**Kick-off: benchtop capillary electrophoresis analyzer**

Molecular biology labs want to size DNA, RNA and protein fragments without pouring gels. We will build a benchtop instrument that draws samples from a microplate into a reusable microfluidic chip, separates them by voltage and reads them by laser fluorescence. We expect to sell 300 a year. It is a premium product: reliability and finish come before cost.

**It must take**
- 96-well SBS plates, 127.76 x 85.48 x 14.35 mm, wells 11 mm deep at 9 mm pitch, plus one 0.2 ml and one 0.75 ml tube.
- The existing chip: 50 x 50 x 8 mm, ten wells on top, a 25 mm capillary hanging below, and a reading window 18 mm from the capillary. Six wells need an electrode and an airtight seal.
- Mains of 100 to 240 V through a C14 inlet; USB-B.

**Targets**
- Bench space 600 x 600 mm, leads apart. The door opens under a shelf 600 mm above the bench.
- At most 30 kg, lifted by two people.
- Every well and both tubes are reached; plate wells are sipped within 0.5 mm of the floor. The plate keeps its height if power fails.
- Chip at 30 °C in a room of 18 to 26 °C; up to 1.5 kV; air from -0.3 to +1 bar.
- Channel height varies by 0.5 mm either way between chips; the instrument refocuses itself.
- Plate and chip are loaded at the front, from above. No hand force exceeds 50 N.
- A 30 ml spill stays under the plate.
- Anything driven while the door is open pushes with less than 150 N.
- Laser 635 nm, at most 10 mW, class 1 to IEC 60825-1 as installed. Laser and high voltage are dead with the door open. Electrical safety to IEC 61010-1.
- Parts near the sample survive wiping with water and 70% isopropanol.
- No fixings show from the front with the door shut.

## Design

**What has to move**

Either the chip travels over the plate or the plate travels under the chip. The chip needs six high-voltage leads, two air hoses, a heater and a laser focused on a narrow channel. All of that would have to ride across 99 x 63 mm of wells. I keep the chip still and move the plate.

The capillary points down, so the plate comes up from below. While it sips, the plate's top is 14 mm under the chip. A 40 mm objective does not fit there, so the optics go above the chip. That also rules out loading the chip through the roof, because the optical head would have to lift away. The chip comes out in a drawer at the front.

The frame follows: an 8 mm base plate carries the stage, and four posts carry a 6 mm deck. The drawer hangs under the deck and the optical head stands on it, so the path from lens to chip is short. Pneumatics, supply, controller and high-voltage board share the deck.

**The stage**

Three stepper axes run on miniature profile rails. X and Y have screws of 8 mm lead, so a full step of 1/200 turn moves 0.04 mm, which is ample for a 6.4 mm well. Y travels 206 mm forward, so the axis that selects rows also brings the plate out of the door. A separate loading slide would only add parts.

Z must hold without current. An 8 mm lead on an 8 mm screw climbs at about 20° and would run back. A 2 mm lead climbs at 5°, below the friction angle of brass on steel (about 8°), so it locks. Z sips at 22 mm of its 24.5 mm, 0.3 mm off the well's floor.

Y runs with the door up, near hands. At 0.5 A its motor gives 125 N mm, so even a screw without friction pushes only 2π x 125 / 8 = 98 N. At 1 A that would be 196 N, over the limit.

The tray is milled acetal. A spring clip at one corner pushes the plate against two walls, and a sump under the plate takes spills.

**Sealing six wells with one hand**

The lid over the chip carries an interface plate with six platinum electrodes and six O-rings of 2 mm cord. I want 0.4 mm of squeeze, 20%. If the plate were fixed in the lid, a height error of 0.5 mm would use up the whole squeeze and a seal would leak. So the plate floats on four shoulder screws behind four springs. With 0.7 mm wire, 6 mm coils and six active turns, each spring has about 2.65 N/mm. Pressed 6.5 mm, the four give 69 N, and 0.5 mm of error changes that by only 8%.

The springs act 68 mm from the lid's hinge and the hand 152 mm from it, so closing takes 69 x 68 / 152 = 31 N plus the latch's snap. The latch tab is pulled forward, against the drawer's stops, so a push cannot open it.

The interface plate is PEEK: it insulates, and it stands isopropanol. Drawer and lid are milled aluminium, anodised black against stray light. Two tapered pins locate the chip, and a thin heated plate on foam bears on its die.

The drawer opens 200 mm. At 150 mm the lid's hinge would still be 22 mm behind the face with the loading opening, and the lid could not stand up. A solenoid bolt keeps the drawer shut. When it draws back, a spring pin pushes the drawer out 20 mm to where fingers can take it.

**Finding the channel**

Laser, beamsplitter, filters and detector sit in one milled block, so their bores are cut square to each other. The objective is in a brass barrel with an M22 x 1 thread and gear teeth, turned by a small stepper. A full turn moves it 1 mm. A stop screw in a groove limits it to 1 mm each way, twice what the chips need. One motor step is 1/200 x 44/32 x 1 mm, about 0.007 mm.

**Front and door**

The front needs a deep funnel round the opening, and soft shoulders. Folded sheet would need welding and filling. An injection mould of this size has too few parts a year to pay for it. I choose polyurethane cast in a closed tool and painted, with 5 mm walls, 0.5° of draft and cast-in threads, so the screws come from behind. Door panel and cover are made the same way. Hood and rear panel are laser-cut, bent aluminium, which needs no tool of its own.

The door lifts on two torque hinges of 3 N m each, against about 2 N m from the open door's weight. Magnets add about 20 N of hold when it is shut. At the grip, 346 mm from the hinge, the first pull is 6000 / 346 + 20 x 319 / 346 = 36 N.

A coded switch behind the closed wall senses a magnet on the door across 8 mm; it switches on at 10 mm and off by 20 mm. Either of its two channels is to cut laser, high voltage and the X and Z motors, and one also passes through the drawer's switch.

**Bought parts and assembly**

I buy motors, rails, slides, hinges, optics, pump, valves, supply and switches. Most of the rest is milled, turned or cut from sheet, which suits 300 a year.

Feet and lower strip go on the base, then Y, X, Z and the tray, then the posts. The deck is built up on the bench with optics, drawer, air and boards, and lowered on. The front follows with its door, then the rear panel. The hood drops over last.

**Check against the brief**

- Bench space: met when shut. 512 mm wide over the hood's screws, 515 mm deep from grip band to mains rocker. Open, the door and drawer reach out in front.
- Shelf: met. The raised door reaches 533 mm; shut, the instrument is 465 mm high.
- Mass: met on an estimate of 27 kg, to be weighed. Notches in the hood let two people grip the base.
- Reach: met for all 96 wells and both tubes. X moves 60 mm right and 76 mm left for the 54 and 70 needed, Y 206 mm for 63. Sip height: met on a nominal chip, 0.3 mm once positions are taught. A capillary that sits 0.5 mm high or low with its chip would miss the limit or touch the floor, so the controller shifts the plate's height by as much as the objective moved to focus on that chip, at most to 22.5 mm of the lift; that is to be tested.
- Plate height without power: met by the 2 mm lead.
- 30 °C, 1.5 kV and air seals: to be tested. The electrode leads are rated 3000 V. The chip can be heated but not cooled: at 26 °C its surroundings may warm by only 4 K, a heat balance to work out before release.
- Refocusing: met in travel, 1 mm each way; the automatic search is to be tested.
- Front loading from above: met. The chip comes out past the front face. The plate comes 59 mm past it, and its rear 26 mm stays in the open recess.
- Hand force: met. The door is worst at 36 N; the drawer's detent is estimated at 19 N.
- Spill: met in volume, 35 ml. Whether liquid that runs off the plate's ends finds the sump is to be tested. The tray's corner is cut away at the clip; liquid there drips past: missed there until it has a catch.
- Driven force with the door open: met for Y, 98 N at most. X and Z could push harder, and the interlock cuts them too late (next point): missed until that is mended, and then to be tested.
- Laser class, interlocks and electrical safety: to be tested. The laser is a 635 nm, 10 mW module. Dead with the door open: missed. The switch may hold until its magnet, 118 mm below the hinge, has moved 12 mm, and the door's lower edge 12 x 354 / 118 = 36 mm. It must sit lower and let go sooner.
- Wiping: met for the instrument's own parts by choice of PEEK, silicone, platinum and acetal; long exposure is to be tested. The chip's acrylic carrier must not be wiped with isopropanol, so the need is missed there; those who set the brief are to be asked for another material or an exception.
- Mains and USB: met for the C14 inlet, and for 100 to 240 V, which the 24 V supply is ordered for. The rear panel has an opening for a USB-B socket on the controller; the socket is not in the model yet and must be added.
- No fixings at the front: met on the front faces. The hood's screw heads stand 2.2 mm out at the sides, in view past the front's outline: missed there until the heads are sunk.
- Cost: not costed.

The slot above the door's rolled top opens to about 21 mm, enough for a finger; the door moves only by hand and stays where it is left. But the slot narrows to about 1 mm as the door comes down, and a pull at the grip can crush a finger in it. Safety for fingers is missed here. Before release the door's top and the recess above it must be reshaped together, so that no gap between them closes on a finger, whether the door goes up or down. The top's outline lies from 15 to 36 mm off the hinge's axis, which is what opens and shuts the slot. A top that keeps one distance, with corners and a recess to suit, has still to be worked out. The model does not have this change yet; it still has the slot that can crush a finger.

I accept some weak spots. The chip's lid stays up only near upright, and sinks shut from lower down. The stage has no dowels, so each instrument's positions must be taught. The buffer tube is a rinse bath and is not sipped empty. The objective's numerical aperture is only 8.5 / 40 = 0.21, so it gathers modest light, and sensitivity needs an early test.

design.py (build123d, millimetres) builds the pieces and their assembly, and ends with product, the parts list, where each made piece names the folder of its shop programs. Its other words: bodies: what moves as one, the first standing still; joins: how the copies of a body hold; joints: a tree, each at 0 in the pose drawn; stops: copies that meet at the end of a range; couples: gears, screws, belts and cables; followers: pushed along until they touch; springs: their two ends; order: each copy with the way it comes from, and how far; show: about six seconds of the product at work; bends: pressed aside as the other moves; yearly: how many are made in a year; spec: the ratings, loads, sizes and flows of such a product; harnesses: wires and cables with their ends, holds and runs, cut to length. Part 1 of 4:

FILE: design.py
"""Benchtop microfluidic electrophoresis analyzer: a stage lifts each well of a plate to the sipper of a chip, which is read by a laser."""

from collections import defaultdict, namedtuple
from functools import cache
from math import acos, atan2, cos, degrees, hypot, pi, radians, sin, sqrt, tan

from build123d import *


UP, DOWN, LEFT, RIGHT, FRONT, BACK = (0, 0, 1), (0, 0, -1), (-1, 0, 0), (1, 0, 0), (0, -1, 0), (0, 1, 0)
SIDES, CUT = (-1, 1), Mode.SUBTRACT
CLEAR = {2: 2.4, 2.5: 2.9, 3: 3.4, 4: 4.5, 5: 5.5, 6: 6.6}  # clearance holes; tapped holes are drawn at the thread's size
TIGHT = {3: 2.98, 4: 3.98, 5: 4.98}  # reamed for pins that are pressed in


def grid(dx, dy, x=0, y=0):
    """The corners of a rectangle about x, y, or a pair of points if one side is 0."""
    return sorted({(x + i * dx / 2, y + j * dy / 2) for i in SIDES for j in SIDES})


def at(x, y, z, way=UP, x_dir=None):
    return Location(Plane((x, y, z), x_dir or (BACK if way[0] else RIGHT), way))


def on(points, z, way=UP, frame=Location()):
    return [frame * at(x, y, z, way) for x, y in points]


# Housing
WIDTH, DEPTH, BOTTOM, TOP = 508, 508, 14, 465
SHELL_Y, LIP, LIP_PLAY, WALL, DRAFT = 115, 12, 0.7, 5, tan(radians(0.5))  # the hood laps over the shell's lip
SHOULDER_R, CHIN_R, EDGE_R, BLEND_R = 60, 32, 5, 2.5
RECESS = [(-2, 130, 22, 476, 32, 38), (45, 108, 32, 457, 24, 39), (100, 107, 34, 433, 24, 9)]  # y, half width, low, high, their radii
FLOOR_Y, OPENING_X, OPENING_Z = 66, 100, (102, 278)  # loading opening behind the door
NOTCH_X, NOTCH_Y, STRIP_X, STRIP_Y, STRIP_H = 79, 18, 76, 20, 26
KEY_X, KEY_Z, KEY_PITCH, OVAL_W, OVAL_DEPTH = -198, 326, 41, 36, 2
LAMP_D, LAMP_FACE, LAMP_L, LED_SEAT = 20, 2, 12, 8
BADGE_X, BADGE_Z, BADGE, BADGE_SEAT = 192, 363, (90, 36), 0.5
SHEET, BEND_R, FLANGE, CLINCH_D = 2, 3, 24, 5.4
EDGE_BREAK = 0.3  # hood, rear panel and base are too large to tumble: their cut blanks are brushed on both sides
KEYS = [at(KEY_X, OVAL_DEPTH, z, FRONT) for z in (KEY_Z, KEY_Z - KEY_PITCH)]
LAMP = at(KEY_X, WALL, KEY_Z + KEY_PITCH, BACK)

# Door
DOOR_X, DOOR_Y, DOOR_WALL, DOOR_R, ROLL_R, DOOR_OPEN, GUSSETS, GUSSET_L = 105.5, 45, 4, 40, 34, 100, (-85, -25, 25, 85), 100
COVER_X, COVER_Z, COVER_R, BAND_H, BAND_T, DOT_X = 119, (56, 223), 26, 35, 2.5, 78
HINGE_Y, HINGE_Z, HINGE_OFF, LEAF_W, LEAF_T = 60, 410, 6, 24, 5  # friction hinges under the door's rolled top
STEP_Z = HINGE_Z - (DOOR_Y + ROLL_R - HINGE_Y) * sin(radians(DOOR_OPEN))  # the open door's top edge lands here
HINGES = [Pos(s * 55, HINGE_Y, HINGE_Z) for s in SIDES]
DOOR_LEAF = [at(-LEAF_W / 2, -HINGE_OFF, z, BACK) for z in (-14, -34)]
SHELL_LEAF = [at(LEAF_W / 2, HINGE_OFF, z, BACK) for z in (-32, -46)]
DOOR_INSERTS = [h * p for h in HINGES for p in DOOR_LEAF]
HINGE_BOLTS = [h * p * Pos(0, 0, WALL) for h in HINGES for p in SHELL_LEAF]
COVER_INSERTS = [at(x, DOOR_Y, z, BACK) for x, z in grid(170, 112, 0, 132)]
INSERT_D, INSERT_L, POCKET_X = 5, 6, 70  # the finger pocket is under the grip band
MAGNET_D, MAGNET_L, MAGNET_Y, MAGNET_GAP = 8, 3, 57.5, 0.5  # two pairs add about 20 N to the hinges' hold on the shut door
DOOR_MAGNETS = [at(s * 89, MAGNET_Y, 91, BACK) for s in SIDES]
SHELL_MAGNETS = [p * at(0, 0, MAGNET_GAP, DOWN) for p in DOOR_MAGNETS]
GUARD_SIZE, GUARD_BOLTS, GUARD_Y, GUARD_Z, GUARD_SEAT, CODE_T = (36, 26, 13), grid(22, 0), 85, 292.5, 5, 10  # a coded switch finds the shut door through the wall
CODE = at(0, HINGE_Y - HINGE_OFF, GUARD_Z, BACK)
CODE_INSERTS = on(GUARD_BOLTS, 0, UP, CODE)
UP_MAGNET, REED = at(-70, 72, HINGE_Z + 20, BACK), at(-70, 86, STEP_Z - WALL, DOWN)  # they meet when the door is right up

# Chassis
BASE_Z, PLATE_T, DECK_Z, DECK_T, PANEL_Y = 20, 8, 280, 6, 506
BASE_TOP, DECK_TOP, INSIDE_X = BASE_Z + PLATE_T, DECK_Z + DECK_T, WIDTH / 2 - SHEET
CHASSIS_X, HANDHOLD_Y, HANDHOLD_W = INSIDE_X - 0.5, 238, 100  # play for the hood's coat and bends; notches where the hands take the base
BOSS_Y, BAY_X, BAY_Y, DECK_X, ANGLE_HOLE = 40, 122, 73, 245, 15
POST_D, POST_HOLE, POSTS, FEET = 20, 18, grid(470, 320, 0, 305), grid(390, 400, 0, 260)
ANGLES, STRIP_BOLTS = grid(460, 0, 0, BOSS_Y + ANGLE_HOLE), grid(110, 0, 0, STRIP_Y + ANGLE_HOLE)
SHELL_INSERTS = [at(x, BOSS_Y, z + ANGLE_HOLE, BACK) for z in (BASE_TOP, DECK_TOP) for x, _ in ANGLES]
PANEL_BOLTS = [(x, PANEL_Y - ANGLE_HOLE) for x in (-170, 0, 170)]
HOOD_LOW, HOOD_REAR = [(y, BASE_Z + PLATE_T / 2) for y in (170, 305, 440)], [(PANEL_Y - ANGLE_HOLE, z) for z in (140, 410)]
FAN, FAN_HOLES = at(160, PANEL_Y - SHEET, 350, FRONT), grid(71.5, 71.5)
INLET, INLET_BOLTS, USB_X = at(-170, PANEL_Y, 335, BACK, LEFT), grid(40, 0), -22

# Chip, drawer and lid, about the chip's middle
CHIP_Y, CHIP_Z, CHIP, CHIP_CORNER, CHIP_H, WELL_D, CHIP_PLAY, CHIP_LEAD_IN = 174, 225, 50, 8, 8, 5.8, 0.4, 1.5
WELLS = {1: (-14, 11), 2: (-14, 2), 3: (-14, -7), 4: (-14, -16), 5: (-5, -16), 6: (5, -16), 7: (14, -16), 8: (14, -7), 9: (14, 2), 10: (14, 11)}
ACTIVE, WINDOW_Y, SIPPER_Y, SIPPER_L, DIE_T, CHIP_PINS = (1, 3, 4, 7, 8, 10), 2, -16, 25, 1.4, grid(44, 0, 0, -6)
PIN_D, PIN_L, PIN_NOSE, PIN_TIP = 3, 10, 4, 1  # the tapers find a chip that comes 1 aside
SEALS = [WELLS[n] for n in ACTIVE]
ELECTRODES, AIR_HOLES = ([(x + shift * x / abs(x), y) for x, y in SEALS] for shift in (-1, 1.2))
DRAWER_X, DRAWER_Y, DRAWER_Z, DRAWER_H, DRAWER_OUT, PULL_D, PULLS = 72, (-100, 206), 222, 30, 200, 18, grid(118, 0, 0, -86)
HEATER, HEATER_T, FOIL_T, FOIL_TAIL, PAD_T, PAD_SQUEEZE = (-17, 17, -8, 16), 1, 0.2, 32, 1, 0.3  # a plate on foam keeps the die at 30 C
FOIL_Z = CHIP_Z - HEATER_T - FOIL_T
CHANNEL_X, LID_Z, LID_X, LID_H, ROOF, ROOF_END, LID_OPEN, PIVOT_Y, TAIL_R = 46, 234, 45.3, 18, 4, 47, 93, 64, 10
EAR_X, ROOF_R, LINER_T = 27, 3, 0.5
LID_TAIL = LID_H / 2 / tan(radians(LID_OPEN / 2))  # lands on the drawer just past upright
RING_BORE, CORD, SQUEEZE, SPIGOT_D, SPIGOT_H, SPIGOT_LIP = 4.5, 2, 0.4, 4.6, 2.5, 0.3  # rings of 50 Shore A: the four springs' 70 N squeeze them 20 %
FACE, FACE_Z = (64, 56), CHIP_Z + CHIP_H + CORD - SQUEEZE  # the interface plate
ELECTRODE_DIP = FACE_Z - (CHIP_Z + DIE_T + 0.8)  # the least fill of a well, 50 ul, stands 1.9 high
FLOAT_DOWN, FLOAT_UP, SHOULDER_L, SEAL_SPRINGS, SEAL_SPRING, SEAL_COIL, SEAL_WIRE = 0.8, 0.7, 6, grid(54, 18, 0, -4), 9, 6, 0.7  # the plate floats, and so finds the chip's height
FACE_H, FACE_BOLTS, PORT_X, PORT_Z, BOARD_SEAT = LID_Z + LID_H + FLOAT_DOWN - SHOULDER_L - FACE_Z, grid(54, 44), 16.6, 4.5, 9
SPRING_FOOT, PIN_SOCKET_D = LID_Z + LID_H - ROOF / 2 - SEAL_SPRING - FACE_Z, 1.8
LATCH_Y, LATCH_Z, LATCH_W, LATCH_BACK, LATCH_SLOT, HOOK_Z, HOOK_PLAY, SPRING_Z, LATCH_SPRING = -88, 247, 10, 7, 10, -18, 0.25, -8.5, 15  # its tab is pulled forward, against the drawer's stops
LID_ABOVE, LID_BELOW = LID_Z + LID_H - LATCH_Z, LATCH_Z - LID_Z
LATCH_OPEN = degrees(acos(LATCH_BACK / hypot(LATCH_SLOT, LID_BELOW)) - atan2(LID_BELOW, LATCH_SLOT))
KEEPER_X, KEEPER_BOLTS = 25, grid(40, 0, 0, LATCH_Y - 5)
SLIDE_Y, SLIDE_Z, SLIDE_L, SLIDE_T, SLIDE_HOLES, RUNNER_HOLES = 230, 237, 300, 10, (-113, 15, 111), (-115, 0, 115)
HANGER_T, HANGER_HOLE, HANGER_BOLTS, HANGER_SHIFT = 4, 22, (-130, 10, 130), (SLIDE_HOLES[0] + SLIDE_HOLES[2]) / 2
STRIKER_X, STRIKER_Y, STRIKER_T, STRIKER_BOLTS, OVERTRAVEL = 58, 290, 3, grid(14, 0, 0, ANGLE_HOLE), 0.8  # the drawer goes this far past home, for the bolt to drop
STRIKER_TOP, BALL_R, BALL_STROKE, DETENT = DECK_Z - 1.5, 2.25, 1.5, 0.5  # a ball drops behind the left striker and holds the drawer out with about 19 N
BALL = at(8 - STRIKER_X, STRIKER_Y + STRIKER_T - DRAWER_OUT + sqrt(DETENT * (2 * BALL_R - DETENT)), STRIKER_TOP - DETENT + BALL_STROKE, DOWN)
EJECTOR_Z, EJECT, EJECTOR_HEAD, EJECTOR_SPRING, GUIDE_L, GUIDE_BOLTS = 268, 20, 3, 25, 16, grid(16, 0)
LOCK_H, LOCK_BOLTS, BOLT_THROW = 24, grid(0, 20, -20), 5
SWITCH_HOLES, SWITCH_T, LEVER_L, LEVER_TOP = [(-11.1, 5.15), (11.1, -5.15)], 10.3, 50, 0.9  # microswitch V3
LEVER_FREE, LEVER_SET, LEVER_FLAT = 6.9, 1.8, 0.1  # degrees: the tip is pressed 4.4 of its 5.9
FREE_LEVER, LEVER = (Pos(-11.5, 8.2, 0) * Rot(0, 0, tilt) for tilt in (LEVER_FREE, LEVER_SET))
LANES, CLAMP_X, CLAMP_W, CLAMP_H, CLAMP_BOLTS, HOSE_D = (-12, -4, 4, 12), -19, 46, 7, grid(38, 0), 4
SADDLE_T, SADDLE_EDGE, SADDLE_NOSE, SADDLE_R = 4, 8, 15, 3  # its nose covers the edge of the deck's window, where the loop passes
DRAWER, LID, INTERFACE = (Pos(0, CHIP_Y, z) for z in (DRAWER_Z, LID_Z, FACE_Z))
LATCH, PIVOT = Pos(0, CHIP_Y + LATCH_Y, LATCH_Z), LID * Pos(0, PIVOT_Y, LID_H / 2)
STRIKERS = [Pos(s * STRIKER_X, STRIKER_Y, DRAWER_Z + DRAWER_H) for s in SIDES]
HANGERS = [at(s * (DRAWER_X + SLIDE_T), SLIDE_Y + HANGER_SHIFT, DECK_Z, DOWN, (0, s, 0)) for s in SIDES]
SLIDES = [at(s * (DRAWER_X + SLIDE_T), SLIDE_Y, SLIDE_Z, (-s, 0, 0)) for s in SIDES]
RUNNERS = [Pos(0, -2, 0) * slide for slide in SLIDES]  # the drawer's stops come before those of the slides
EJECTOR = at(-STRIKER_X, STRIKER_Y + STRIKER_T, EJECTOR_Z, BACK)
GUIDE = Pos(-STRIKER_X, STRIKER_Y + STRIKER_T + EJECTOR_HEAD + EJECTOR_SPRING + GUIDE_L / 2, DECK_Z)
EJECTOR_L, GROOVE_W, EJECTOR_COIL, EJECTOR_WIRE, LATCH_COIL, LATCH_WIRE = 67, 0.75, 7.5, 0.6, 5, 0.7
GROOVES = (EJECTOR_HEAD - GROOVE_W, EJECTOR_HEAD + EJECTOR_SPRING + GUIDE_L + EJECT)
LOCK = at(STRIKER_X - 15.5, STRIKER_Y - 4, DECK_Z, DOWN)
SWITCH = at(STRIKER_X + 5, STRIKER_Y + STRIKER_T, DECK_Z, DOWN) * Rot(0, 0, 30) * Pos(-(LEVER * Pos(LEVER_L, LEVER_TOP, 0)).position)
CLAMPS = [Pos(CLAMP_X, 345, LID_Z), Pos(CLAMP_X, 252, DECK_TOP + SADDLE_T)]

# Stage: each axis has its frame on the bed under the carriage, with x toward the motor
CARRIAGE_L, CARRIAGE_H, CARRIAGE_BOLTS, RAIL_PITCH, RAIL_SEAT = 45.4, 13, grid(20, 20), 25, 3.5
SCREW_Z, BLOCK_L, BLOCK_TOP, NUT_T, NUT_BOLTS, STAGE_X, STOP_HEAD = 25, 30, 37, 3.5, grid(0, 16), 22, 8.5
MOTOR, MOTOR_BOLTS, PILOT, MOTOR_SINK, COUNTERBORE = 42.3, grid(31, 31), 22, 4, 6.5  # NEMA 17
PLATE, PLATE_H, WELL_DEPTH, WELL_PITCH = (127.76, 85.48), 14.35, 11, 9  # SBS plate, 96 wells
NEST, NEST_H, LEAD_IN, TRAY, TRAY_T, TRAY_FLOOR, ARM_X = (128.4, 86.2), 11, 2.6, (142, 100), 20, 12, 20  # SBS nest
SUMP, SUMP_DEPTH = (90, 94), 6  # takes 35 ml, more than a full plate
PLATE_X, PLATE_Y, REACH = -WELL_PITCH / 2, CHIP_Y + SIPPER_Y + 3.5 * WELL_PITCH, 124  # well H7 stands under the sipper
STAGE_Y, BED_Z = PLATE_Y + REACH, BASE_TOP + BLOCK_TOP
FOOT_Z, UPRIGHT_Y, UPRIGHT_T, SIP_LIFT, LIFT = BED_Z + PLATE_T + BLOCK_TOP, -24, 10, 22, 24.5
NEST_Z = CHIP_Z - SIPPER_L - 0.3 - (PLATE_H - WELL_DEPTH) - SIP_LIFT  # it sips 0.3 off the well's floor; the rest of the lift is for teaching, and for deeper plates
Drive = namedtuple("Drive", "name frame home away rail motor screw lead torque amps")  # torque at 1 A, in N mm
Y_AXIS = Drive("Y", at(0, STAGE_Y, BASE_TOP, UP, BACK), 4, 206, 260, 40, 250, 8, 250, 0.5)  # the one axis that runs with the door up: it stalls at 65 N
X_AXIS = Drive("X", at(PLATE_X, STAGE_Y, BED_Z + PLATE_T, UP, LEFT), 76, 60, 185, 40, 200, 8, 250, 1)
Z_AXIS = Drive("Z", at(PLATE_X, STAGE_Y + UPRIGHT_Y, FOOT_Z + PLATE_T + CARRIAGE_L / 2, FRONT, DOWN), 0, LIFT, 75, 34, 70, 2, 200, 1)
AXES = (Y_AXIS, X_AXIS, Z_AXIS)
BED, FOOT, ARM = Pos(0, STAGE_Y, BED_Z), Pos(PLATE_X, STAGE_Y, FOOT_Z), Pos(Z_AXIS.frame.position - (0, BLOCK_TOP, 0))
NEST_AT = Pos(PLATE_X - (NEST[0] - PLATE[0]) / 2, PLATE_Y - (NEST[1] - PLATE[1]) / 2, NEST_Z)  # the plate lies against the right and rear walls
UPRIGHT_BOLTS, TRAY_BOLTS = grid(24, 0, 0, UPRIGHT_Y + UPRIGHT_T / 2), grid(26, 50, 0, 5)
LADDER, BUFFER, TUBE_CONE, SOCKET_D, SOCKET_L, TIP_D = (75, -31), (75, -17), tan(radians(8.5)), 6.4, 12.5, 2.8  # 0.2 ml tube: a cone of 17 degrees
PLATE_R, CLIP_T, CLIP_PRESS, CLIP_LEAN, CLIP_ROOT, CLIP_KNEE = 3.2, 0.2, 1.8, 2, -13.5, 1.5  # 2.1 N; 0.5 to 3.3 N over the plates of ANSI/SLAS 1
CLIP_BOLTS = [at(s * 4, -CLIP_LEAN, 3 - TRAY_T, FRONT) for s in SIDES]
CLIP = Pos(PLATE_X - PLATE[0] / 2 + PLATE_R, PLATE_Y - PLATE[1] / 2 + PLATE_R, NEST_Z) * Rot(0, 0, -45) * Pos(0, CLIP_T - PLATE_R, 0)

# Optics, air and electronics on the deck
HEAD, HEAD_X, HEAD_Y, HEAD_H, CUBE, CUBE_Z = Pos(0, CHIP_Y + WINDOW_Y, DECK_TOP), (-22, 62), 18, 70, 25, 30
HEAD_BOLTS, HEAD_DOWELS, LASER_SEAT, FILTER_SEAT, FILTER_T = [(20, -11), (34, 11)], [(20, 11), (34, -11)], 48, 18, 2
HATCH_BOLTS = [at(s * 16, -HEAD_Y, CUBE_Z + s * 20, FRONT) for s in SIDES]
SET_SCREWS = [at(0, -14, 62, FRONT), at(HEAD_X[1] - 5, -HEAD_Y, CUBE_Z, FRONT),  # they lock the turn of the laser's line, and the detector
              *[at(-CUBE / 2 - 8, s * 10, CUBE_Z, LEFT) for s in SIDES]]  # they press the cube on the wall that is square to the detector's bore
MODULE, BARREL_TEETH, WHEEL_TEETH, BACKLASH, FOCUS, FOCUS_STOP_Z = 1, 32, 44, 0.1, 1, 7  # a motor screws the barrel 1 each way, and focuses on each chip
BARREL_Z, BARREL_L, BARREL_D, BARREL_NOSE, BARREL_THREAD, RELIEF_D, RELIEF_W = 260, 40, MODULE * (BARREL_TEETH + 2), 12, 22, 19.6, 3
STOP_GROOVE = [DECK_TOP + FOCUS_STOP_Z - BARREL_Z + s * (1.5 + FOCUS) for s in SIDES]
WHEEL_Z, WHEEL_D, WHEEL_T, HUB_D, HUB_L = 266, MODULE * (WHEEL_TEETH + 2), 4, 20, 10
FOCUS_MOTOR, FOCUS_BOLTS = HEAD * at(0, -MODULE * (BARREL_TEETH + WHEEL_TEETH) / 2, 0, DOWN), grid(23, 23)  # NEMA 11
WHEEL = Pos(0, FOCUS_MOTOR.position.Y, WHEEL_Z) * Rot(0, 0, 180 / WHEEL_TEETH)
FOCUS_STOP, HUB_SCREW = at(HEAD_X[0], 0, FOCUS_STOP_Z, LEFT), at(0, -10.5, (WHEEL_T + HUB_L) / 2, FRONT)
APERTURE, LENS_D, LENS_BORE, LENS_SEAT, LENS_R, LENS_T = 17, 20, 20.1, 5.3, 15.5, 5.3
SPACER_L, FIELD_STOP_L, FIELD_WALL, FIELD_D = 3, 27, 1, 2  # the hole lies in the focus of the detector's lens
LENS_BACK = FILTER_SEAT + FILTER_T + SPACER_L + LENS_T - LENS_R + sqrt(LENS_R**2 - (APERTURE / 2)**2)
MANIFOLD, MANIFOLD_SIZE, GALLERY_X, GALLERY_Z, MANIFOLD_BOLTS = Pos(135, 216, DECK_TOP), (30, 56, 19), 4, 7, grid(0, 44, -8)
TAIL_D, TAIL_L, BARB_D = 2.6, 9, 3.3  # for hose of 2.5 bore
VALVES, VALVE_BOLTS, PUMP, PUMP_BOLTS = grid(0, 20), grid(22, 0), Pos(170, 110, DECK_TOP), grid(52, 0)
SUPPLY, SUPPLY_BOLTS, EARTH_X, LOCK_WASHER = at(-167, 320, DECK_TOP, UP, BACK), grid(105, 77), -205, 0.8
DECK_EARTH = [at(EARTH_X + x, y, DECK_TOP, UP, way) for x, y, way in ((0, 440, RIGHT), (0, 415, RIGHT), (0, 465, BACK), (-25, 370, BACK))]
PANEL_EARTH, HOOD_EARTH = at(EARTH_X, PANEL_Y - SHEET, 330, FRONT, DOWN), at(-INSIDE_X, 160, 330, RIGHT, FRONT)
LID_EARTH, LOOP_EARTH = LID * at(25.5, 35, LID_H - ROOF, DOWN, BACK), at(-12, 203, DECK_TOP, UP, BACK)
DRAWER_EARTH = [at(30, 335, LID_Z, UP, FRONT), at(12, 290, LID_Z, UP, BACK)]
GUARD = Pos(0, GUARD_Y, DECK_TOP)
BUSH_D, BUSHES = 50, [(-118, 468), (120, 460), (53, 353)]
STANDOFF, BOARD_T = 8, 1.6
CONTROLLER, CONTROLLER_SIZE, CONTROLLER_BOLTS = Pos(0, 456, DECK_TOP), (180, 90), grid(170, 80) + grid(0, 80)
HV_BOARD, HV_SIZE, HV_BOLTS, HV_POSTS = Pos(-135, 155, DECK_TOP), (150, 130), grid(140, 120), range(1, 17, 3)  # its plug has every third post, for creepage
ELECTRODE_BOARD, WINDOW_D, HV_LEADS, HV_PITCH, HV_PAD_Y = (-20, 20, -21, 27), 12, (4, 3, 1, 10, 8, 7), 6, 24  # leads: their wells from left to right
AXIS_NETS, HEATER_NETS = "{0}_1B {0}_1A {0}_2A {0}_2B +24V GND {0}_HOME", "SAFE24 HEAT CHIP_TEMP GND"
SOCKETS = {  # J1 onward on the controller: x, y, nets, turn, series if not JST XH. The valves take PH, so that their lead and those of the axes cannot be swapped
    "Power": (-82, -22, "IN24 GND", 90), "X axis": (-82, 18, AXIS_NETS.format("X"), 90), "Y axis": (82, 19, AXIS_NETS.format("Y"), 90), "Z axis": (82, -17, AXIS_NETS.format("Z"), 90),
    "Keys": (-61, -37, "KEY_CHIP GND KEY_PLATE GND LAMP GND +5V DOOR_UP"), "High voltage": (-20, -37, "SAFE24 GND SDA GND SCL"), "Drawer": (13, -37, "+24V LOCK +24V DRAWER24"),
    "Optics": (45, -37, "LASER5V GND LASER_ON +5VA GND LIGHT"), "Valves": (66, -37, "+24V PRIME +24V SIP +5V GND PRESSURE", 0, "PH"), "Pump": (66, -24, "+24V GND PUMP_RUN PUMP_DIR"),
    "Fan": (69.5, 37, "+24V GND"), "Door": (45, -24, "+24V SHUT24 DRAWER24 READY24 F_1B F_1A F_2A F_2B")}
TIES = {  # cable ties pass through two holes: x, y, and the way that the cable runs
    "Base": {"x1": (-50, 268, BACK), "x2": (-112, 300, BACK), "x3": (-112, 435, BACK), "z1": (66, 268, BACK), "z2": (112, 300, BACK), "z3": (112, 420, BACK), "y1": (34, 425, BACK), "y2": (95, 470, RIGHT)},
    "X bed": {"x0": (-50, 55, BACK), "z0": (66, 55, BACK), "zx": (87, 32, RIGHT)},
    "Z foot": {"zz": (0, 32, RIGHT)}, "Lid": {"roof": (0, ROOF_END - 7, BACK)},
    "Deck": {"keys1": (-72, 350, BACK), "keys2": (-125, 246, RIGHT), "keys3": (-222, 205, BACK), "keys4": (-222, 100, BACK), "hv1": (-55, 305, BACK), "hv2": (-150, 233, RIGHT),
             "optics1": (15.5, 345, BACK), "optics2": (25, 258, BACK), "air": (150, 335, BACK), "lock": (45, 385, BACK), "pump1": (170, 395, RIGHT), "pump2": (205, 285, BACK),
             "pump3": (210, 165, BACK), "door1": (120, 360, BACK), "door2": (120, 275, BACK), "door3": (120, 150, BACK),
             "door4": (80, 108, RIGHT), "heater3": (-122, 224, RIGHT)},
}
TIE_FACES = {"Base": Pos(0, 0, BASE_TOP), "X bed": BED * Pos(0, 0, PLATE_T), "Z foot": FOOT * Pos(0, 0, PLATE_T), "Deck": Pos(0, 0, DECK_TOP),
             "Lid": LID * at(0, 0, LID_H - ROOF, DOWN, LEFT)}


# Features

def box(x0, x1, y0, y1, z0, z1, mode=Mode.ADD, r=0):
    """A block between limits, its upright corners rounded by r."""
    with BuildPart(mode=Mode.PRIVATE) as block:
        with Locations((x0, y0, z0)):
            Box(x1 - x0, y1 - y0, z1 - z0, align=Align.MIN)
        if r:
            fillet(block.edges().filter_by(Axis.Z), r)
    add(block.part, mode=mode)


def slab(length, width, z0, z1, mode=Mode.ADD, r=0):
    box(-length / 2, length / 2, -width / 2, width / 2, z0, z1, mode, r)


def rod(d, z0, z1, places=((0, 0),), mode=Mode.ADD):
    with Locations(*places), Locations((0, 0, (z0 + z1) / 2)):
        Cylinder(d / 2, z1 - z0, mode=mode)


def holes(d, depth, places):
    rod(d, -depth, 0, places, CUT)


def hexagon(flats, z0, z1, mode=Mode.ADD):
    with BuildSketch(Plane.XY.offset(z0), mode=Mode.PRIVATE) as section:
        RegularPolygon(flats / 2, 6, major_radius=False)
    extrude(section.sketch, z1 - z0, mode=mode)


def folded(corners, width, t=SHEET, r=BEND_R, plane=Plane.YZ):
    """A sheet bent along a line that turns left at each corner; the line is its outside."""
    with BuildSketch(plane, mode=Mode.PRIVATE) as section:
        with BuildLine():
            outside = FilletPolyline(*corners, radius=r + t)
            offset(outside, t, side=Side.LEFT)
        make_face()
    extrude(section.sketch, width / 2, both=True)


def break_edges(sheet, t, size, where=lambda e: not e.is_closed):
    """Chamfers the rims of both sides of a sheet that is t thick; as a rule, not those of its screw holes."""
    sides = sheet.faces().filter_by(lambda f: f.area > t * sum(e.length for e in f.edges()) / 2)
    rims = [e for f in sides for e in f.edges()]
    if size:
        chamfer([e for e in rims if rims.count(e) == 1 and where(e)], size)


def cut_teeth(count, z0, z1):
    """The gaps of a spur gear with involute flanks of 20 degrees; a tooth lies on x."""
    pitch, pressure = MODULE * count / 2, radians(20)
    base, root = pitch * cos(pressure), pitch - 1.25 * MODULE

    def flank(r, side):
        roll = acos(min(base / r, 1))
        half = (pi / 2 + BACKLASH / MODULE) / count + tan(roll) - roll - tan(pressure) + pressure
        return r * cos(half), side * r * sin(half)

    with BuildSketch(mode=Mode.PRIVATE) as gap:
        with BuildLine():
            left, right = [ThreePointArc(*[flank(r, s) for r in (root, pitch, pitch + 1.1 * MODULE)], mode=Mode.PRIVATE) for s in SIDES]
            add([left, right])
            Line(left @ 0, right @ 0)
            Line(left @ 1, right @ 1)
        make_face()
    with BuildSketch(Plane.XY.offset(z0), mode=Mode.PRIVATE) as gaps:
        with PolarLocations(0, count, 180 / count):
            add(gap.sketch)
    extrude(gaps.sketch, z1 - z0, UP, mode=CUT)


def lifted(places, by):
    return [p * Pos(0, 0, by) for p in places]


def within(frame, places):
    return [frame.inverse() * p for p in places]


def tie_holes(plate, t):
    holes(CLEAR[4], t, on([p for x, y, way in TIES[plate].values() for p in grid(9 * way[1], 9 * way[0], x, y)], t))


def seats(axis):
    """Where the parts of an axis sit on its bed."""
    end = axis.home + CARRIAGE_L / 2
    middle, count = end - axis.rail / 2, (axis.rail - 10) // RAIL_PITCH + 1
    points = {"rail": [(middle, 0)], "rail bolts": [(middle + (k - (count - 1) / 2) * RAIL_PITCH, 0) for k in range(count)], "sensor": [(end - 19, -18.2)],
              "stop": [(-axis.away - CARRIAGE_L / 2 - STOP_HEAD / 2, 11)], "bracket bolts": grid(0, 18, end + PLATE_T / 2)}
    return {name: on(p, 0, UP, axis.frame) for name, p in points.items()} | {"motor": [axis.frame * at(end + PLATE_T, 0, SCREW_Z, LEFT, FRONT)]}


def bed_holes(axis, frame, t):
    for name, d in (("rail bolts", 3), ("sensor", 3), ("stop", 5)) + (("bracket bolts", CLEAR[4]),) * (axis is not Z_AXIS):
        holes(d, t, within(frame, seats(axis)[name]))


def motor_holes(frame):
    holes(PILOT + 0.1, PLATE_T, on([(0, 0)], PLATE_T, UP, frame))
    holes(CLEAR[3], PLATE_T, on(MOTOR_BOLTS, PLATE_T, UP, frame))
    holes(COUNTERBORE, MOTOR_SINK, on(MOTOR_BOLTS, PLATE_T, UP, frame))


def insert_holes(places):
    holes(INSERT_D, INSERT_L, places)


def bosses(d, height, places):
    with Locations(*lifted(places, -height / 2)):
        Cone(d / 2 + 2 * DRAFT * height, d / 2, height)


def magnet_holes(places):
    holes(MAGNET_D + 0.2, MAGNET_L, places)


# Housing and door

@cache
def shell_form(inset):
    """The shell's outside, or its inside one wall further in."""
    rear, half = SHELL_Y + LIP, WIDTH / 2 - inset
    lean = rear * DRAFT
    with BuildPart() as form:
        with BuildSketch(Plane.YZ) as side:
            Polygon((inset, BOTTOM + inset + lean), (rear, BOTTOM + inset), (rear, TOP - inset), (inset, TOP - inset - lean), align=None)
            fillet(side.vertices().group_by(Axis.X)[0].sort_by(Axis.Y)[0], CHIN_R - inset)
            fillet(side.vertices().group_by(Axis.X)[0].sort_by(Axis.Y)[-1], SHOULDER_R - inset)
        extrude(amount=WIDTH / 2, both=True)
        with BuildSketch():
            Polygon((2 * lean - half, -rear), (half - 2 * lean, -rear), (half, rear), (-half, rear), align=None)
        extrude(amount=TOP, mode=Mode.INTERSECT)
        fillet([e for e in form.edges() if abs(e.center().X) > half - 2 and e.center().Y < rear - 1], max(EDGE_R - inset, 1))
    return form.part


@cache
def recess_form(grow):
    """The funnel in the shell's front; above the step it is deeper, for the top of the door to swing in."""
    with BuildPart() as form:
        for y, half, low, high, low_r, high_r in RECESS:
            with BuildSketch(Plane.XZ.offset(-y - grow * (y > FLOOR_Y))) as section:
                with Locations((0, (low + high) / 2)):
                    Rectangle(2 * (half + grow), high - low + 2 * grow)
                fillet(section.vertices().group_by(Axis.Y)[0], low_r + grow)
                fillet(section.vertices().group_by(Axis.Y)[-1], high_r + grow)
        loft(ruled=True)
        box(-WIDTH, WIDTH, FLOOR_Y + grow, DEPTH, 0, STEP_Z - grow, CUT)
    return form.part


def make_front_shell():
    with BuildPart() as shell:
        add(shell_form(0))
        add(recess_form(0), mode=CUT)
        fillet(shell.edges(Select.NEW), BLEND_R)
        add(shell_form(WALL) - recess_form(WALL), mode=CUT)
        with BuildSketch(Plane.XZ.offset(-SHELL_Y)):  # rebate for the hood
            Rectangle(2 * WIDTH, 3 * TOP)
            RectangleRounded(2 * (INSIDE_X - LIP_PLAY), 2 * (TOP - SHEET - LIP_PLAY), BEND_R, mode=CUT)
        extrude(amount=-LIP, mode=CUT)
        box(-OPENING_X, OPENING_X, DOOR_Y, SHELL_Y, *OPENING_Z, CUT)
        box(-NOTCH_X, NOTCH_X, NOTCH_Y, SHELL_Y + LIP, BASE_Z - 0.3, OPENING_Z[0], CUT)
        for x, y in FEET[::2]:  # slots round the front feet
            box(x - 15, x + 15, y - 15, DEPTH, 0, BASE_Z + 1, CUT, 14)
        with BuildSketch(Plane.XZ):
            with Locations((KEY_X, KEY_Z)):
                SlotCenterToCenter(2 * KEY_PITCH, OVAL_W, rotation=90)
        extrude(amount=-OVAL_DEPTH, taper=40, mode=CUT)
        with BuildSketch(Plane.XZ):
            with Locations((BADGE_X, BADGE_Z)):
                SlotOverall(BADGE[0] + 1, BADGE[1] + 1)
        extrude(amount=-BADGE_SEAT, mode=CUT)
        holes(22.2, WALL, KEYS)
        holes(LAMP_D + 0.2, WALL, [LAMP])
        with Locations(LAMP * Pos(0, 0, OVAL_DEPTH - WALL)):
            Cone(LAMP_D / 2 + 3, LAMP_D / 2, 3, mode=CUT)
        holes(CLEAR[4], WALL, HINGE_BOLTS)
        bosses(14, FLOOR_Y - MAGNET_Y - MAGNET_GAP, SHELL_MAGNETS)
        magnet_holes(SHELL_MAGNETS)
        bosses(14, BOSS_Y - WALL + 1, SHELL_INSERTS)
        insert_holes(SHELL_INSERTS)
    return shell.part


def make_door_panel():
    back, roll_y = DOOR_Y + DOOR_WALL, DOOR_Y + ROLL_R
    edge, beyond = ((roll_y + r * cos(radians(DOOR_OPEN)), HINGE_Z + r * sin(radians(DOOR_OPEN))) for r in (ROLL_R - DOOR_WALL, TOP))
    with BuildPart() as door:
        with BuildSketch(Plane.YZ):
            with Locations((roll_y, HINGE_Z / 2)):
                SlotCenterToCenter(HINGE_Z, 2 * ROLL_R, rotation=90)
                SlotCenterToCenter(HINGE_Z, 2 * (ROLL_R - DOOR_WALL), rotation=90, mode=CUT)
            Polygon((0, COVER_Z[0]), (roll_y, COVER_Z[0]), (roll_y, HINGE_Z), beyond, align=None, mode=Mode.INTERSECT)
        extrude(amount=WIDTH / 2, both=True)
        for x in (-DOOR_X, DOOR_X - DOOR_WALL):  # ribs that land beside the opening
            box(x, x + DOOR_WALL, back, FLOOR_Y, COVER_Z[0] + DOOR_WALL, HINGE_Z - 5)
        with BuildSketch(*[Plane.YZ.offset(x) for x in GUSSETS]):  # gussets behind the roll, which is the door's stop
            with Locations((roll_y, HINGE_Z - GUSSET_L / 2)):
                SlotCenterToCenter(GUSSET_L, 2 * ROLL_R - DOOR_WALL, rotation=90)
            Polygon((0, 0), (FLOOR_Y - 1, 0), (FLOOR_Y - 1, HINGE_Z), edge, beyond, align=None, mode=Mode.INTERSECT)
        extrude(amount=DOOR_WALL / 2, both=True)
        with BuildSketch(Plane.XZ):
            RectangleRounded(2 * DOOR_X, 2 * (HINGE_Z + ROLL_R), DOOR_R)
        extrude(amount=-SHELL_Y, mode=Mode.INTERSECT)
        with BuildSketch(Plane(UP_MAGNET)):  # boss inside the roll
            Circle(7)
        extrude(until=Until.NEXT, dir=FRONT)
        bosses(14, HINGE_Y - HINGE_OFF - back, DOOR_INSERTS + CODE_INSERTS)
        insert_holes(DOOR_INSERTS + CODE_INSERTS)
        bosses(14, MAGNET_Y - back, DOOR_MAGNETS)
        magnet_holes([*DOOR_MAGNETS, UP_MAGNET])
        holes(CLEAR[4], DOOR_WALL, lifted(COVER_INSERTS, DOOR_WALL))
        holes(3, DOOR_WALL / 2, [at(s * DOT_X, DOOR_Y, COVER_Z[1] + 1.5, FRONT) for s in SIDES])
    return door.part


def cover_form(inset, wide):
    with BuildPart() as form:
        with BuildSketch(Plane.XY.offset(COVER_Z[0] + inset)):
            narrow = DOOR_X - inset
            Polygon((-wide, inset), (wide, inset), (narrow, DOOR_Y), (-narrow, DOOR_Y), align=None)
        extrude(amount=COVER_Z[1] - COVER_Z[0] - 2 * inset)
        fillet(form.edges().filter_by(Axis.X).group_by(Axis.Y)[0].sort_by(Axis.Z)[-1], COVER_R - inset)
        fillet([e for e in form.edges() if abs(e.center().X) > 1 and e.center().Y < DOOR_Y - 1 and e.center().Z > COVER_Z[0] + 10], 1.5)
    return form.part


def make_loading_cover():
    with BuildPart() as cover:
        add(cover_form(0, COVER_X))
        box(-COVER_X - 1, COVER_X + 1, -BAND_T, DOOR_WALL - 1, COVER_Z[0], COVER_Z[0] + BAND_H, r=1.5)  # grip band
        add(cover_form(DOOR_WALL, DOOR_X - DOOR_WALL - 1), mode=CUT)
        box(-POCKET_X, POCKET_X, DOOR_WALL - BAND_T, DOOR_Y + 10, COVER_Z[0], COVER_Z[0] + BAND_H - DOOR_WALL, CUT, 6)  # the fingers hook behind the band
        bosses(12, DOOR_Y - DOOR_WALL, COVER_INSERTS)
        insert_holes(COVER_INSERTS)
    return cover.part


def make_badge():
    with BuildPart() as badge:
        with BuildSketch():
            SlotOverall(*BADGE)
        extrude(amount=SHEET)
    return badge.part


def make_lamp_lens():
    with BuildPart() as lens:
        rod(LAMP_D, 0, LAMP_L)
        rod(LAMP_D + 5, LAMP_FACE, LAMP_L)
        holes(5.1, LED_SEAT, [at(0, 0, LAMP_L)])
    return lens.part


def angle(width, height, foot_holes, d, upright_holes=(), t=SHEET):
    """An angle with its foot on z = 0 and its upright in front, on y = 0."""
    with BuildPart() as bent:
        folded([(0, height), (0, 0), (FLANGE, 0)], width, t)
        holes(d, t, on([(x, ANGLE_HOLE) for x, _ in foot_holes], t) + list(upright_holes))
    return bent.part


def make_lower_strip():
    return angle(2 * STRIP_X, STRIP_H, STRIP_BOLTS, CLEAR[4])


def make_shell_bracket():
    return angle(20, FLANGE, [(0, 0)], 5, [at(0, 0, ANGLE_HOLE, FRONT)])


def make_striker():
    return angle(28, STRIKER_TOP - DRAWER_Z - DRAWER_H, STRIKER_BOLTS, CLEAR[4], t=STRIKER_T)


def make_hood(broken=EDGE_BREAK):
    start, half = SHELL_Y + 0.5, WIDTH / 2
    with BuildPart() as hood:
        folded([(half, BOTTOM), (half, TOP), (-half, TOP), (-half, BOTTOM)], DEPTH - start, plane=Plane.XZ.offset(-(start + DEPTH) / 2))
        holes(5, WIDTH, [at(half, y, z, RIGHT) for y, z in HOOD_LOW + HOOD_REAR])
        holes(4, SHEET, [HOOD_EARTH])
        with BuildSketch(Plane.YZ):
            with Locations((HANDHOLD_Y, 0)):
                RectangleRounded(HANDHOLD_W, 2 * BASE_Z + PLATE_T, 6)
        extrude(amount=WIDTH, both=True, mode=CUT)
        break_edges(hood, SHEET, broken)
    return hood.part


def make_rear_panel(broken=EDGE_BREAK):
    high, edge = TOP - SHEET - LIP_PLAY, PANEL_Y - FLANGE
    corner = 2 * (SHEET + BEND_R + 1)
    with BuildPart() as panel:
        folded([(edge, BASE_TOP), (PANEL_Y, BASE_TOP), (PANEL_Y, high), (edge, high)], 2 * CHASSIS_X - corner)
        folded([(CHASSIS_X, edge), (CHASSIS_X, PANEL_Y), (-CHASSIS_X, PANEL_Y), (-CHASSIS_X, edge)], high - BASE_TOP - corner, plane=Plane.XY.offset((BASE_TOP + high) / 2))
        with BuildSketch(Plane.XZ.offset(-PANEL_Y)):
            with Locations((FAN.position.X, FAN.position.Z)):
                for row in range(-32, 33, 8):  # fan guard
                    with Locations((0, row)):
                        SlotOverall(2 * round(sqrt(38**2 - row**2)), 5)
            with Locations((-150, 410)), GridLocations(10, 1, 12, 1):  # air inlet
                SlotOverall(60, 4, rotation=90)
            with Locations((INLET.position.X, INLET.position.Z)):
                Rectangle(27.5, 47.5)  # C14 inlet
            with Locations((USB_X, DECK_TOP + STANDOFF + BOARD_T + 5.5)):
                RectangleRounded(18, 16, 2)  # USB-B
        extrude(amount=SHEET, mode=CUT)
        holes(5, SHEET, on(PANEL_BOLTS, BASE_TOP + SHEET))
        holes(CLEAR[5], SHEET, on(FAN_HOLES, 0, UP, FAN))
        holes(CLEAR[3], SHEET, on(INLET_BOLTS, 0, UP, INLET))
        holes(CLINCH_D, SHEET, [PANEL_EARTH])
        holes(CLINCH_D, WIDTH, [at(CHASSIS_X, y, z, RIGHT) for y, z in HOOD_REAR])
        break_edges(panel, SHEET, broken, lambda e: not e.is_closed and (abs(e.center().X) < CHASSIS_X - corner or e.length > FLANGE))  # the corner reliefs are drawn square
    return panel.part


# Chassis

def make_base(broken=EDGE_BREAK):
    with BuildPart() as base:
        box(-DECK_X, DECK_X, BOSS_Y + SHEET, PANEL_Y, 0, PLATE_T, r=4)
        box(-CHASSIS_X, CHASSIS_X, SHELL_Y + LIP + 3, PANEL_Y, 0, PLATE_T, r=4)
        box(-BAY_X, BAY_X, 0, BAY_Y, 0, PLATE_T, CUT, 4)
        box(-STRIP_X, STRIP_X, STRIP_Y, SHELL_Y, 0, PLATE_T, r=2)  # tongue under the lower strip
        for d, points in ((CLEAR[6], POSTS), (6, FEET), (4, ANGLES + STRIP_BOLTS + PANEL_BOLTS)):
            holes(d, PLATE_T, on(points, PLATE_T))
        holes(4, 9, [at(s * CHASSIS_X, y, z - BASE_Z, (s, 0, 0)) for s in SIDES for y, z in HOOD_LOW])
        bed_holes(Y_AXIS, Pos(0, 0, BASE_Z), PLATE_T)
        tie_holes("Base", PLATE_T)
        break_edges(base, PLATE_T, broken, lambda e: not e.is_closed or e.center().Z < 1)  # underneath, where the hands take it, the holes too
    return base.part


def make_post():
    with BuildPart() as post:
        rod(POST_D, 0, DECK_Z - BASE_TOP)
        chamfer(post.edges().filter_by(GeomType.CIRCLE), 0.5)
        holes(6, POST_HOLE, [at(0, 0, 0, DOWN), at(0, 0, DECK_Z - BASE_TOP)])
    return post.part


DRAWER_STOPS = [at(s * (STRIKER_X + 10), STRIKER_Y + y, DECK_Z, DOWN) for y in (-DRAWER_OUT - STOP_HEAD / 2, STRIKER_T + OVERTRAVEL + STOP_HEAD / 2) for s in SIDES]
HANGER_SEATS = [h * at(x, HANGER_HOLE, HANGER_T) for h in HANGERS for x in HANGER_BOLTS]


def make_deck():
    patterns = [(CLEAR[6], Location(), POSTS), (4, Location(), ANGLES), (CLEAR[4], HEAD, HEAD_BOLTS), (TIGHT[4], HEAD, HEAD_DOWELS), (36, HEAD, [(0, 0)]), (BUSH_D, Location(), BUSHES),
                (CLEAR[4], GUIDE, GUIDE_BOLTS), (3, LOCK, LOCK_BOLTS), (3, CLAMPS[1], CLAMP_BOLTS), (4, MANIFOLD, MANIFOLD_BOLTS), (4, PUMP, PUMP_BOLTS),
                (CLEAR[3], SUPPLY, SUPPLY_BOLTS), (3, CONTROLLER, CONTROLLER_BOLTS), (3, HV_BOARD, HV_BOLTS), (3, SWITCH, SWITCH_HOLES), (4, GUARD, GUARD_BOLTS),
                (8, BALL, [(0, 0)]), (PILOT + 0.1, FOCUS_MOTOR, [(0, 0)]), (CLEAR[2.5], FOCUS_MOTOR, FOCUS_BOLTS),
                *[(4, s, [(0, 0)]) for s in [*HANGER_SEATS, *DECK_EARTH, LOOP_EARTH]], *[(5, s, [(0, 0)]) for s in DRAWER_STOPS]]
    with BuildPart() as deck:
        box(-DECK_X, DECK_X, BOSS_Y + SHEET, PANEL_Y - 6, 0, DECK_T, r=4)
        box(-BAY_X, BAY_X, 0, BAY_Y, 0, DECK_T, CUT, 4)
        for window in ((CLAMP_X - 24, CLAMP_X + 24, CLAMPS[1].position.Y + SADDLE_EDGE, 408), (KEY_X - 16, KEY_X + 16, 30, 62)):  # for the drawer's loop; for the lower button
            box(*window, 0, DECK_T, CUT, 2)
        for d, frame, points in patterns:
            holes(d, DECK_T, [at(p.position.X, p.position.Y, DECK_T) for p in on(points, 0, UP, frame)])
        tie_holes("Deck", DECK_T)
    return deck.part


# Stage

def make_motor_bracket():
    with BuildPart() as bracket:
        box(-STAGE_X, STAGE_X, -SCREW_Z, STAGE_X, 0, PLATE_T, r=2)
        motor_holes(Location())
        holes(4, 11, [at(s * 9, -SCREW_Z, PLATE_T / 2, FRONT) for s in SIDES])
    return bracket.part


NUT = at(BLOCK_L / 2, 0, SCREW_Z, RIGHT)


def make_nut_block():
    with BuildPart() as block:
        slab(BLOCK_L, 27, CARRIAGE_H, BLOCK_TOP, r=2)
        holes(CLEAR[3], BLOCK_TOP, on(CARRIAGE_BOLTS, BLOCK_TOP))
        holes(10.5, BLOCK_L, [NUT])
        holes(3, 7, on(NUT_BOLTS, 0, UP, NUT))
    return block.part


def make_x_bed():
    with BuildPart() as bed:
        box(-115, 98, -STAGE_X, STAGE_X, 0, PLATE_T)
        box(-66, -34, 0, 64, 0, PLATE_T)  # wings that carry the cable loops
        box(50, 98, 0, 64, 0, PLATE_T)
        fillet(bed.edges().filter_by(Axis.Z), 7)
        holes(CLEAR[3], PLATE_T, on(CARRIAGE_BOLTS, PLATE_T))
        holes(COUNTERBORE, 5, on(CARRIAGE_BOLTS, PLATE_T))
        bed_holes(X_AXIS, BED, PLATE_T)
        tie_holes("X bed", PLATE_T)
    return bed.part


def make_z_foot():
    with BuildPart() as foot:
        box(-STAGE_X, STAGE_X, UPRIGHT_Y - SCREW_Z - STAGE_X, 42, 0, PLATE_T, r=2)
        motor_holes(Pos(0, UPRIGHT_Y - SCREW_Z, 0))
        holes(CLEAR[3], PLATE_T, on(CARRIAGE_BOLTS, PLATE_T))
        holes(CLEAR[4], PLATE_T, on(UPRIGHT_BOLTS, PLATE_T))
        tie_holes("Z foot", PLATE_T)
    return foot.part


def make_z_upright():
    with BuildPart() as upright:
        box(-LIFT - CARRIAGE_L / 2 - 9.5, CARRIAGE_L / 2, -STAGE_X, STAGE_X, -UPRIGHT_T, 0, r=2)
        bed_holes(Z_AXIS, Z_AXIS.frame, UPRIGHT_T)
        holes(4, 11, within(Z_AXIS.frame, on(UPRIGHT_BOLTS, PLATE_T, DOWN, FOOT)))
    return upright.part


TRAY_SEATS = on(TRAY_BOLTS, -TRAY_FLOOR - PLATE_T, DOWN, NEST_AT)


def make_tray_block():
    top = NEST_Z - TRAY_FLOOR - ARM.position.Z
    with BuildPart() as block:
        box(-ARM_X, ARM_X, -PLATE_T, 0, -BLOCK_L / 2, top)
        box(-ARM_X, ARM_X, -92, 0, top - PLATE_T, top)
        holes(CLEAR[3], PLATE_T, [at(x, 0, z, BACK) for x, z in CARRIAGE_BOLTS])
        holes(CLEAR[3], PLATE_T, within(ARM, TRAY_SEATS))
    return block.part


def make_plate_tray():
    corner = NEST_AT.inverse() * CLIP
    with BuildPart() as tray:
        box(-TRAY[0] / 2, LADDER[0] + 8, -TRAY[1] / 2, TRAY[1] / 2, -TRAY_T, NEST_H, r=3)
        slab(*NEST, 0, NEST_H, CUT)
        with BuildSketch(Plane.XY.offset(NEST_H)):  # the walls have the plate before the clip meets it
            Rectangle(*[side + 2 * LEAD_IN * tan(radians(30)) for side in NEST])
        extrude(amount=-LEAD_IN, taper=30, mode=CUT)
        holes(9, NEST_H, on(grid(NEST[0] - 3, NEST[1] - 3), NEST_H))
        slab(SUMP[0], 2 * TRAY[1], 0, NEST_H, CUT)  # the long sides are open to a gripper
        with BuildSketch():
            RectangleRounded(*SUMP, 8.5)
            RectangleRounded(2 * ARM_X - 4, 70, 5, mode=CUT)  # an island over the screws
        extrude(amount=-SUMP_DEPTH, mode=CUT)
        with Locations((PLATE_X - NEST_AT.position.X, 0)):  # the arm squares the tray
            slab(2 * ARM_X + 0.2, 2 * TRAY[1], -TRAY_T, -TRAY_FLOOR, CUT)
        with Locations((*LADDER, NEST_H - SOCKET_L / 2)):
            Cone(SOCKET_D / 2 - SOCKET_L * TUBE_CONE, SOCKET_D / 2, SOCKET_L, mode=CUT)
        holes(TIP_D, SOCKET_L + 2, on([LADDER], NEST_H))  # the tip hangs free
        holes(8.1, 22, on([BUFFER], NEST_H))  # 0.75 ml tube, which hangs by its collar
        with Locations(corner):
            box(-30, 30, -30, -CLIP_LEAN, -TRAY_T, NEST_H, CUT)
            box(-30, 30, -30, CLIP_PRESS, CLIP_ROOT - 0.5, NEST_H, CUT)
        holes(2, 7, [corner * p for p in CLIP_BOLTS])
        holes(3, 10, on(TRAY_BOLTS, -TRAY_FLOOR, DOWN))
    return tray.part


def make_corner_clip():
    with BuildPart() as clip:
        folded([(-CLIP_LEAN, -TRAY_T), (-CLIP_LEAN, CLIP_ROOT), (0, CLIP_KNEE), (-8 * sin(radians(40)), CLIP_KNEE + 8 * cos(radians(40)))], 14, CLIP_T, 1)
        holes(CLEAR[2], CLIP_T, lifted(CLIP_BOLTS, CLIP_T))
    return clip.part


# Drawer and lid

RUNNER_SEATS = [[s * at(x, 0, SLIDE_T - 1, DOWN) for x in RUNNER_HOLES] for s in RUNNERS]
STRIKER_SEATS = [p for s in STRIKERS for p in on(STRIKER_BOLTS, STRIKER_T, UP, s)]


def chip_outline(grow, z0, z1, mode=Mode.ADD):
    with BuildSketch(Plane.XY.offset(z0), mode=Mode.PRIVATE) as outline:
        Rectangle(CHIP + 2 * grow, CHIP + 2 * grow)
        chamfer(outline.vertices().group_by(Axis.X)[-1].sort_by(Axis.Y)[-1], CHIP_CORNER)
        fillet(outline.vertices(), 3 + grow)
    extrude(outline.sketch, z1 - z0, mode=mode)

def make_drawer():
    floor, seat, bed = LID_Z - DRAWER_Z, CHIP_Z - DRAWER_Z, FOIL_Z - PAD_T + PAD_SQUEEZE - DRAWER_Z
    with BuildPart() as drawer:
        box(-DRAWER_X, DRAWER_X, *DRAWER_Y, 0, DRAWER_H, r=4)
        box(-CHANNEL_X, CHANNEL_X, *DRAWER_Y, floor, DRAWER_H, CUT)
        chip_outline(CHIP_PLAY, seat, floor, CUT)
        chamfer(drawer.faces().filter_by(Plane.XY).filter_by_position(Axis.Z, floor, floor)[0].inner_wires()[0].edges(), CHIP_LEAD_IN)
        slab(80, 22, seat, floor, CUT, 6)  # finger notches
        box(HEATER[0] - 1, HEATER[1] + 1, SIPPER_Y, HEATER[3] + 1, bed, seat, CUT, 4)  # the black floor under the heater stops the beam
        box(-4, 4, 0, 105, bed, floor, CUT, 3.5)  # for the heater's leads
        box(-12, 12, SIPPER_Y - 7, SIPPER_Y + 7, 0, seat, CUT, 5)
        box(-KEEPER_X - 1, KEEPER_X + 1, DRAWER_Y[0] - 10, LATCH_Y + 4, LATCH_Z + HOOK_Z - DRAWER_Z, floor, CUT, 3.5)
        box(-7, 7, LATCH_Y - 5, LATCH_Y + 15, 0, floor, CUT, 3.5)  # for the hook
        holes(PULL_D, 16, on(PULLS, DRAWER_H))  # finger pulls
        holes(TIGHT[3], floor, on(CHIP_PINS, floor))
        holes(3, floor, on(KEEPER_BOLTS, floor) + within(DRAWER, on(CLAMP_BOLTS, 0, UP, CLAMPS[0])))
        holes(4, 9, within(DRAWER, lifted(sum(RUNNER_SEATS, []), -1) + lifted(STRIKER_SEATS, -STRIKER_T) + DRAWER_EARTH))
        holes(TIGHT[5], 2 * DRAWER_X, [at(DRAWER_X, PIVOT_Y, floor + LID_H / 2, RIGHT)])
    return drawer.part


def make_chip_pin():
    with BuildPart() as pin:
        rod(PIN_D, 0, PIN_L - PIN_NOSE)
        with Locations((0, 0, PIN_L - PIN_NOSE / 2)):
            Cone(PIN_D / 2, PIN_TIP / 2, PIN_NOSE)
    return pin.part


def heater_layer(t):
    with BuildPart() as layer:
        box(*HEATER, 0, t, r=3)
        holes(5, t, on([(0, WINDOW_Y)], t))
    return layer.part


def make_heater_plate():
    return heater_layer(HEATER_T)


def make_heater_pad():
    return heater_layer(PAD_T)


def make_lid():
    slot_end, slot = LATCH_Y + LATCH_SLOT, LATCH_W / 2 + 0.2
    with BuildPart() as lid:
        box(-LID_X, LID_X, -74, PIVOT_Y + LID_TAIL, 0, LID_H)
        fillet(lid.edges().filter_by(Axis.X).group_by(Axis.Y)[-1].sort_by(Axis.Z)[0], TAIL_R)
        box(-15, 15, LATCH_Y - 6, 0, 0, LID_H)
        fillet(lid.edges().filter_by(Axis.Z).filter_by_position(Axis.Y, -100, 0), 4.5)
        box(-slot, slot, LATCH_Y - 10, slot_end, 0, LID_H, CUT)
        holes(5, LID_H, on(grid(2 * slot - 1, 0, 0, slot_end - 2.5), LID_H))
        box(-FACE[0] / 2 - 0.5, FACE[0] / 2 + 0.5, -FACE[1] / 2 - 0.5, 100, 0, LID_H - ROOF, CUT, 4.5)
        box(-EAR_X, EAR_X, ROOF_END, 100, 0, LID_H, CUT, 4.5)  # leads and hoses leave between the ears, over a round edge
        fillet([e for e in lid.edges() if abs(e.center().Z - LID_H + ROOF) < 0.1 and abs(e.center().X) < EAR_X + 1 and e.center().Y > ROOF_END - 1], ROOF_R)
        holes(16, ROOF, on([(0, WINDOW_Y)], LID_H))
        holes(4.1, ROOF, on(FACE_BOLTS, LID_H))
        holes(SEAL_COIL + 0.3, ROOF / 2, on(SEAL_SPRINGS, LID_H - ROOF, DOWN))
        holes(4, ROOF, within(LID, [LID_EARTH]))
        tie_holes("Lid", LID_H)
        holes(5.05, 2 * LID_X, [at(LID_X, PIVOT_Y, LID_H / 2, RIGHT)])
        holes(TIGHT[3], 30, [at(15, LATCH_Y, LATCH_Z - LID_Z, RIGHT)])
        holes(6.2, LATCH_SPRING + LATCH_BACK - 1 - LATCH_SLOT, [at(0, slot_end, LATCH_Z + SPRING_Z - LID_Z, FRONT)])
    return lid.part
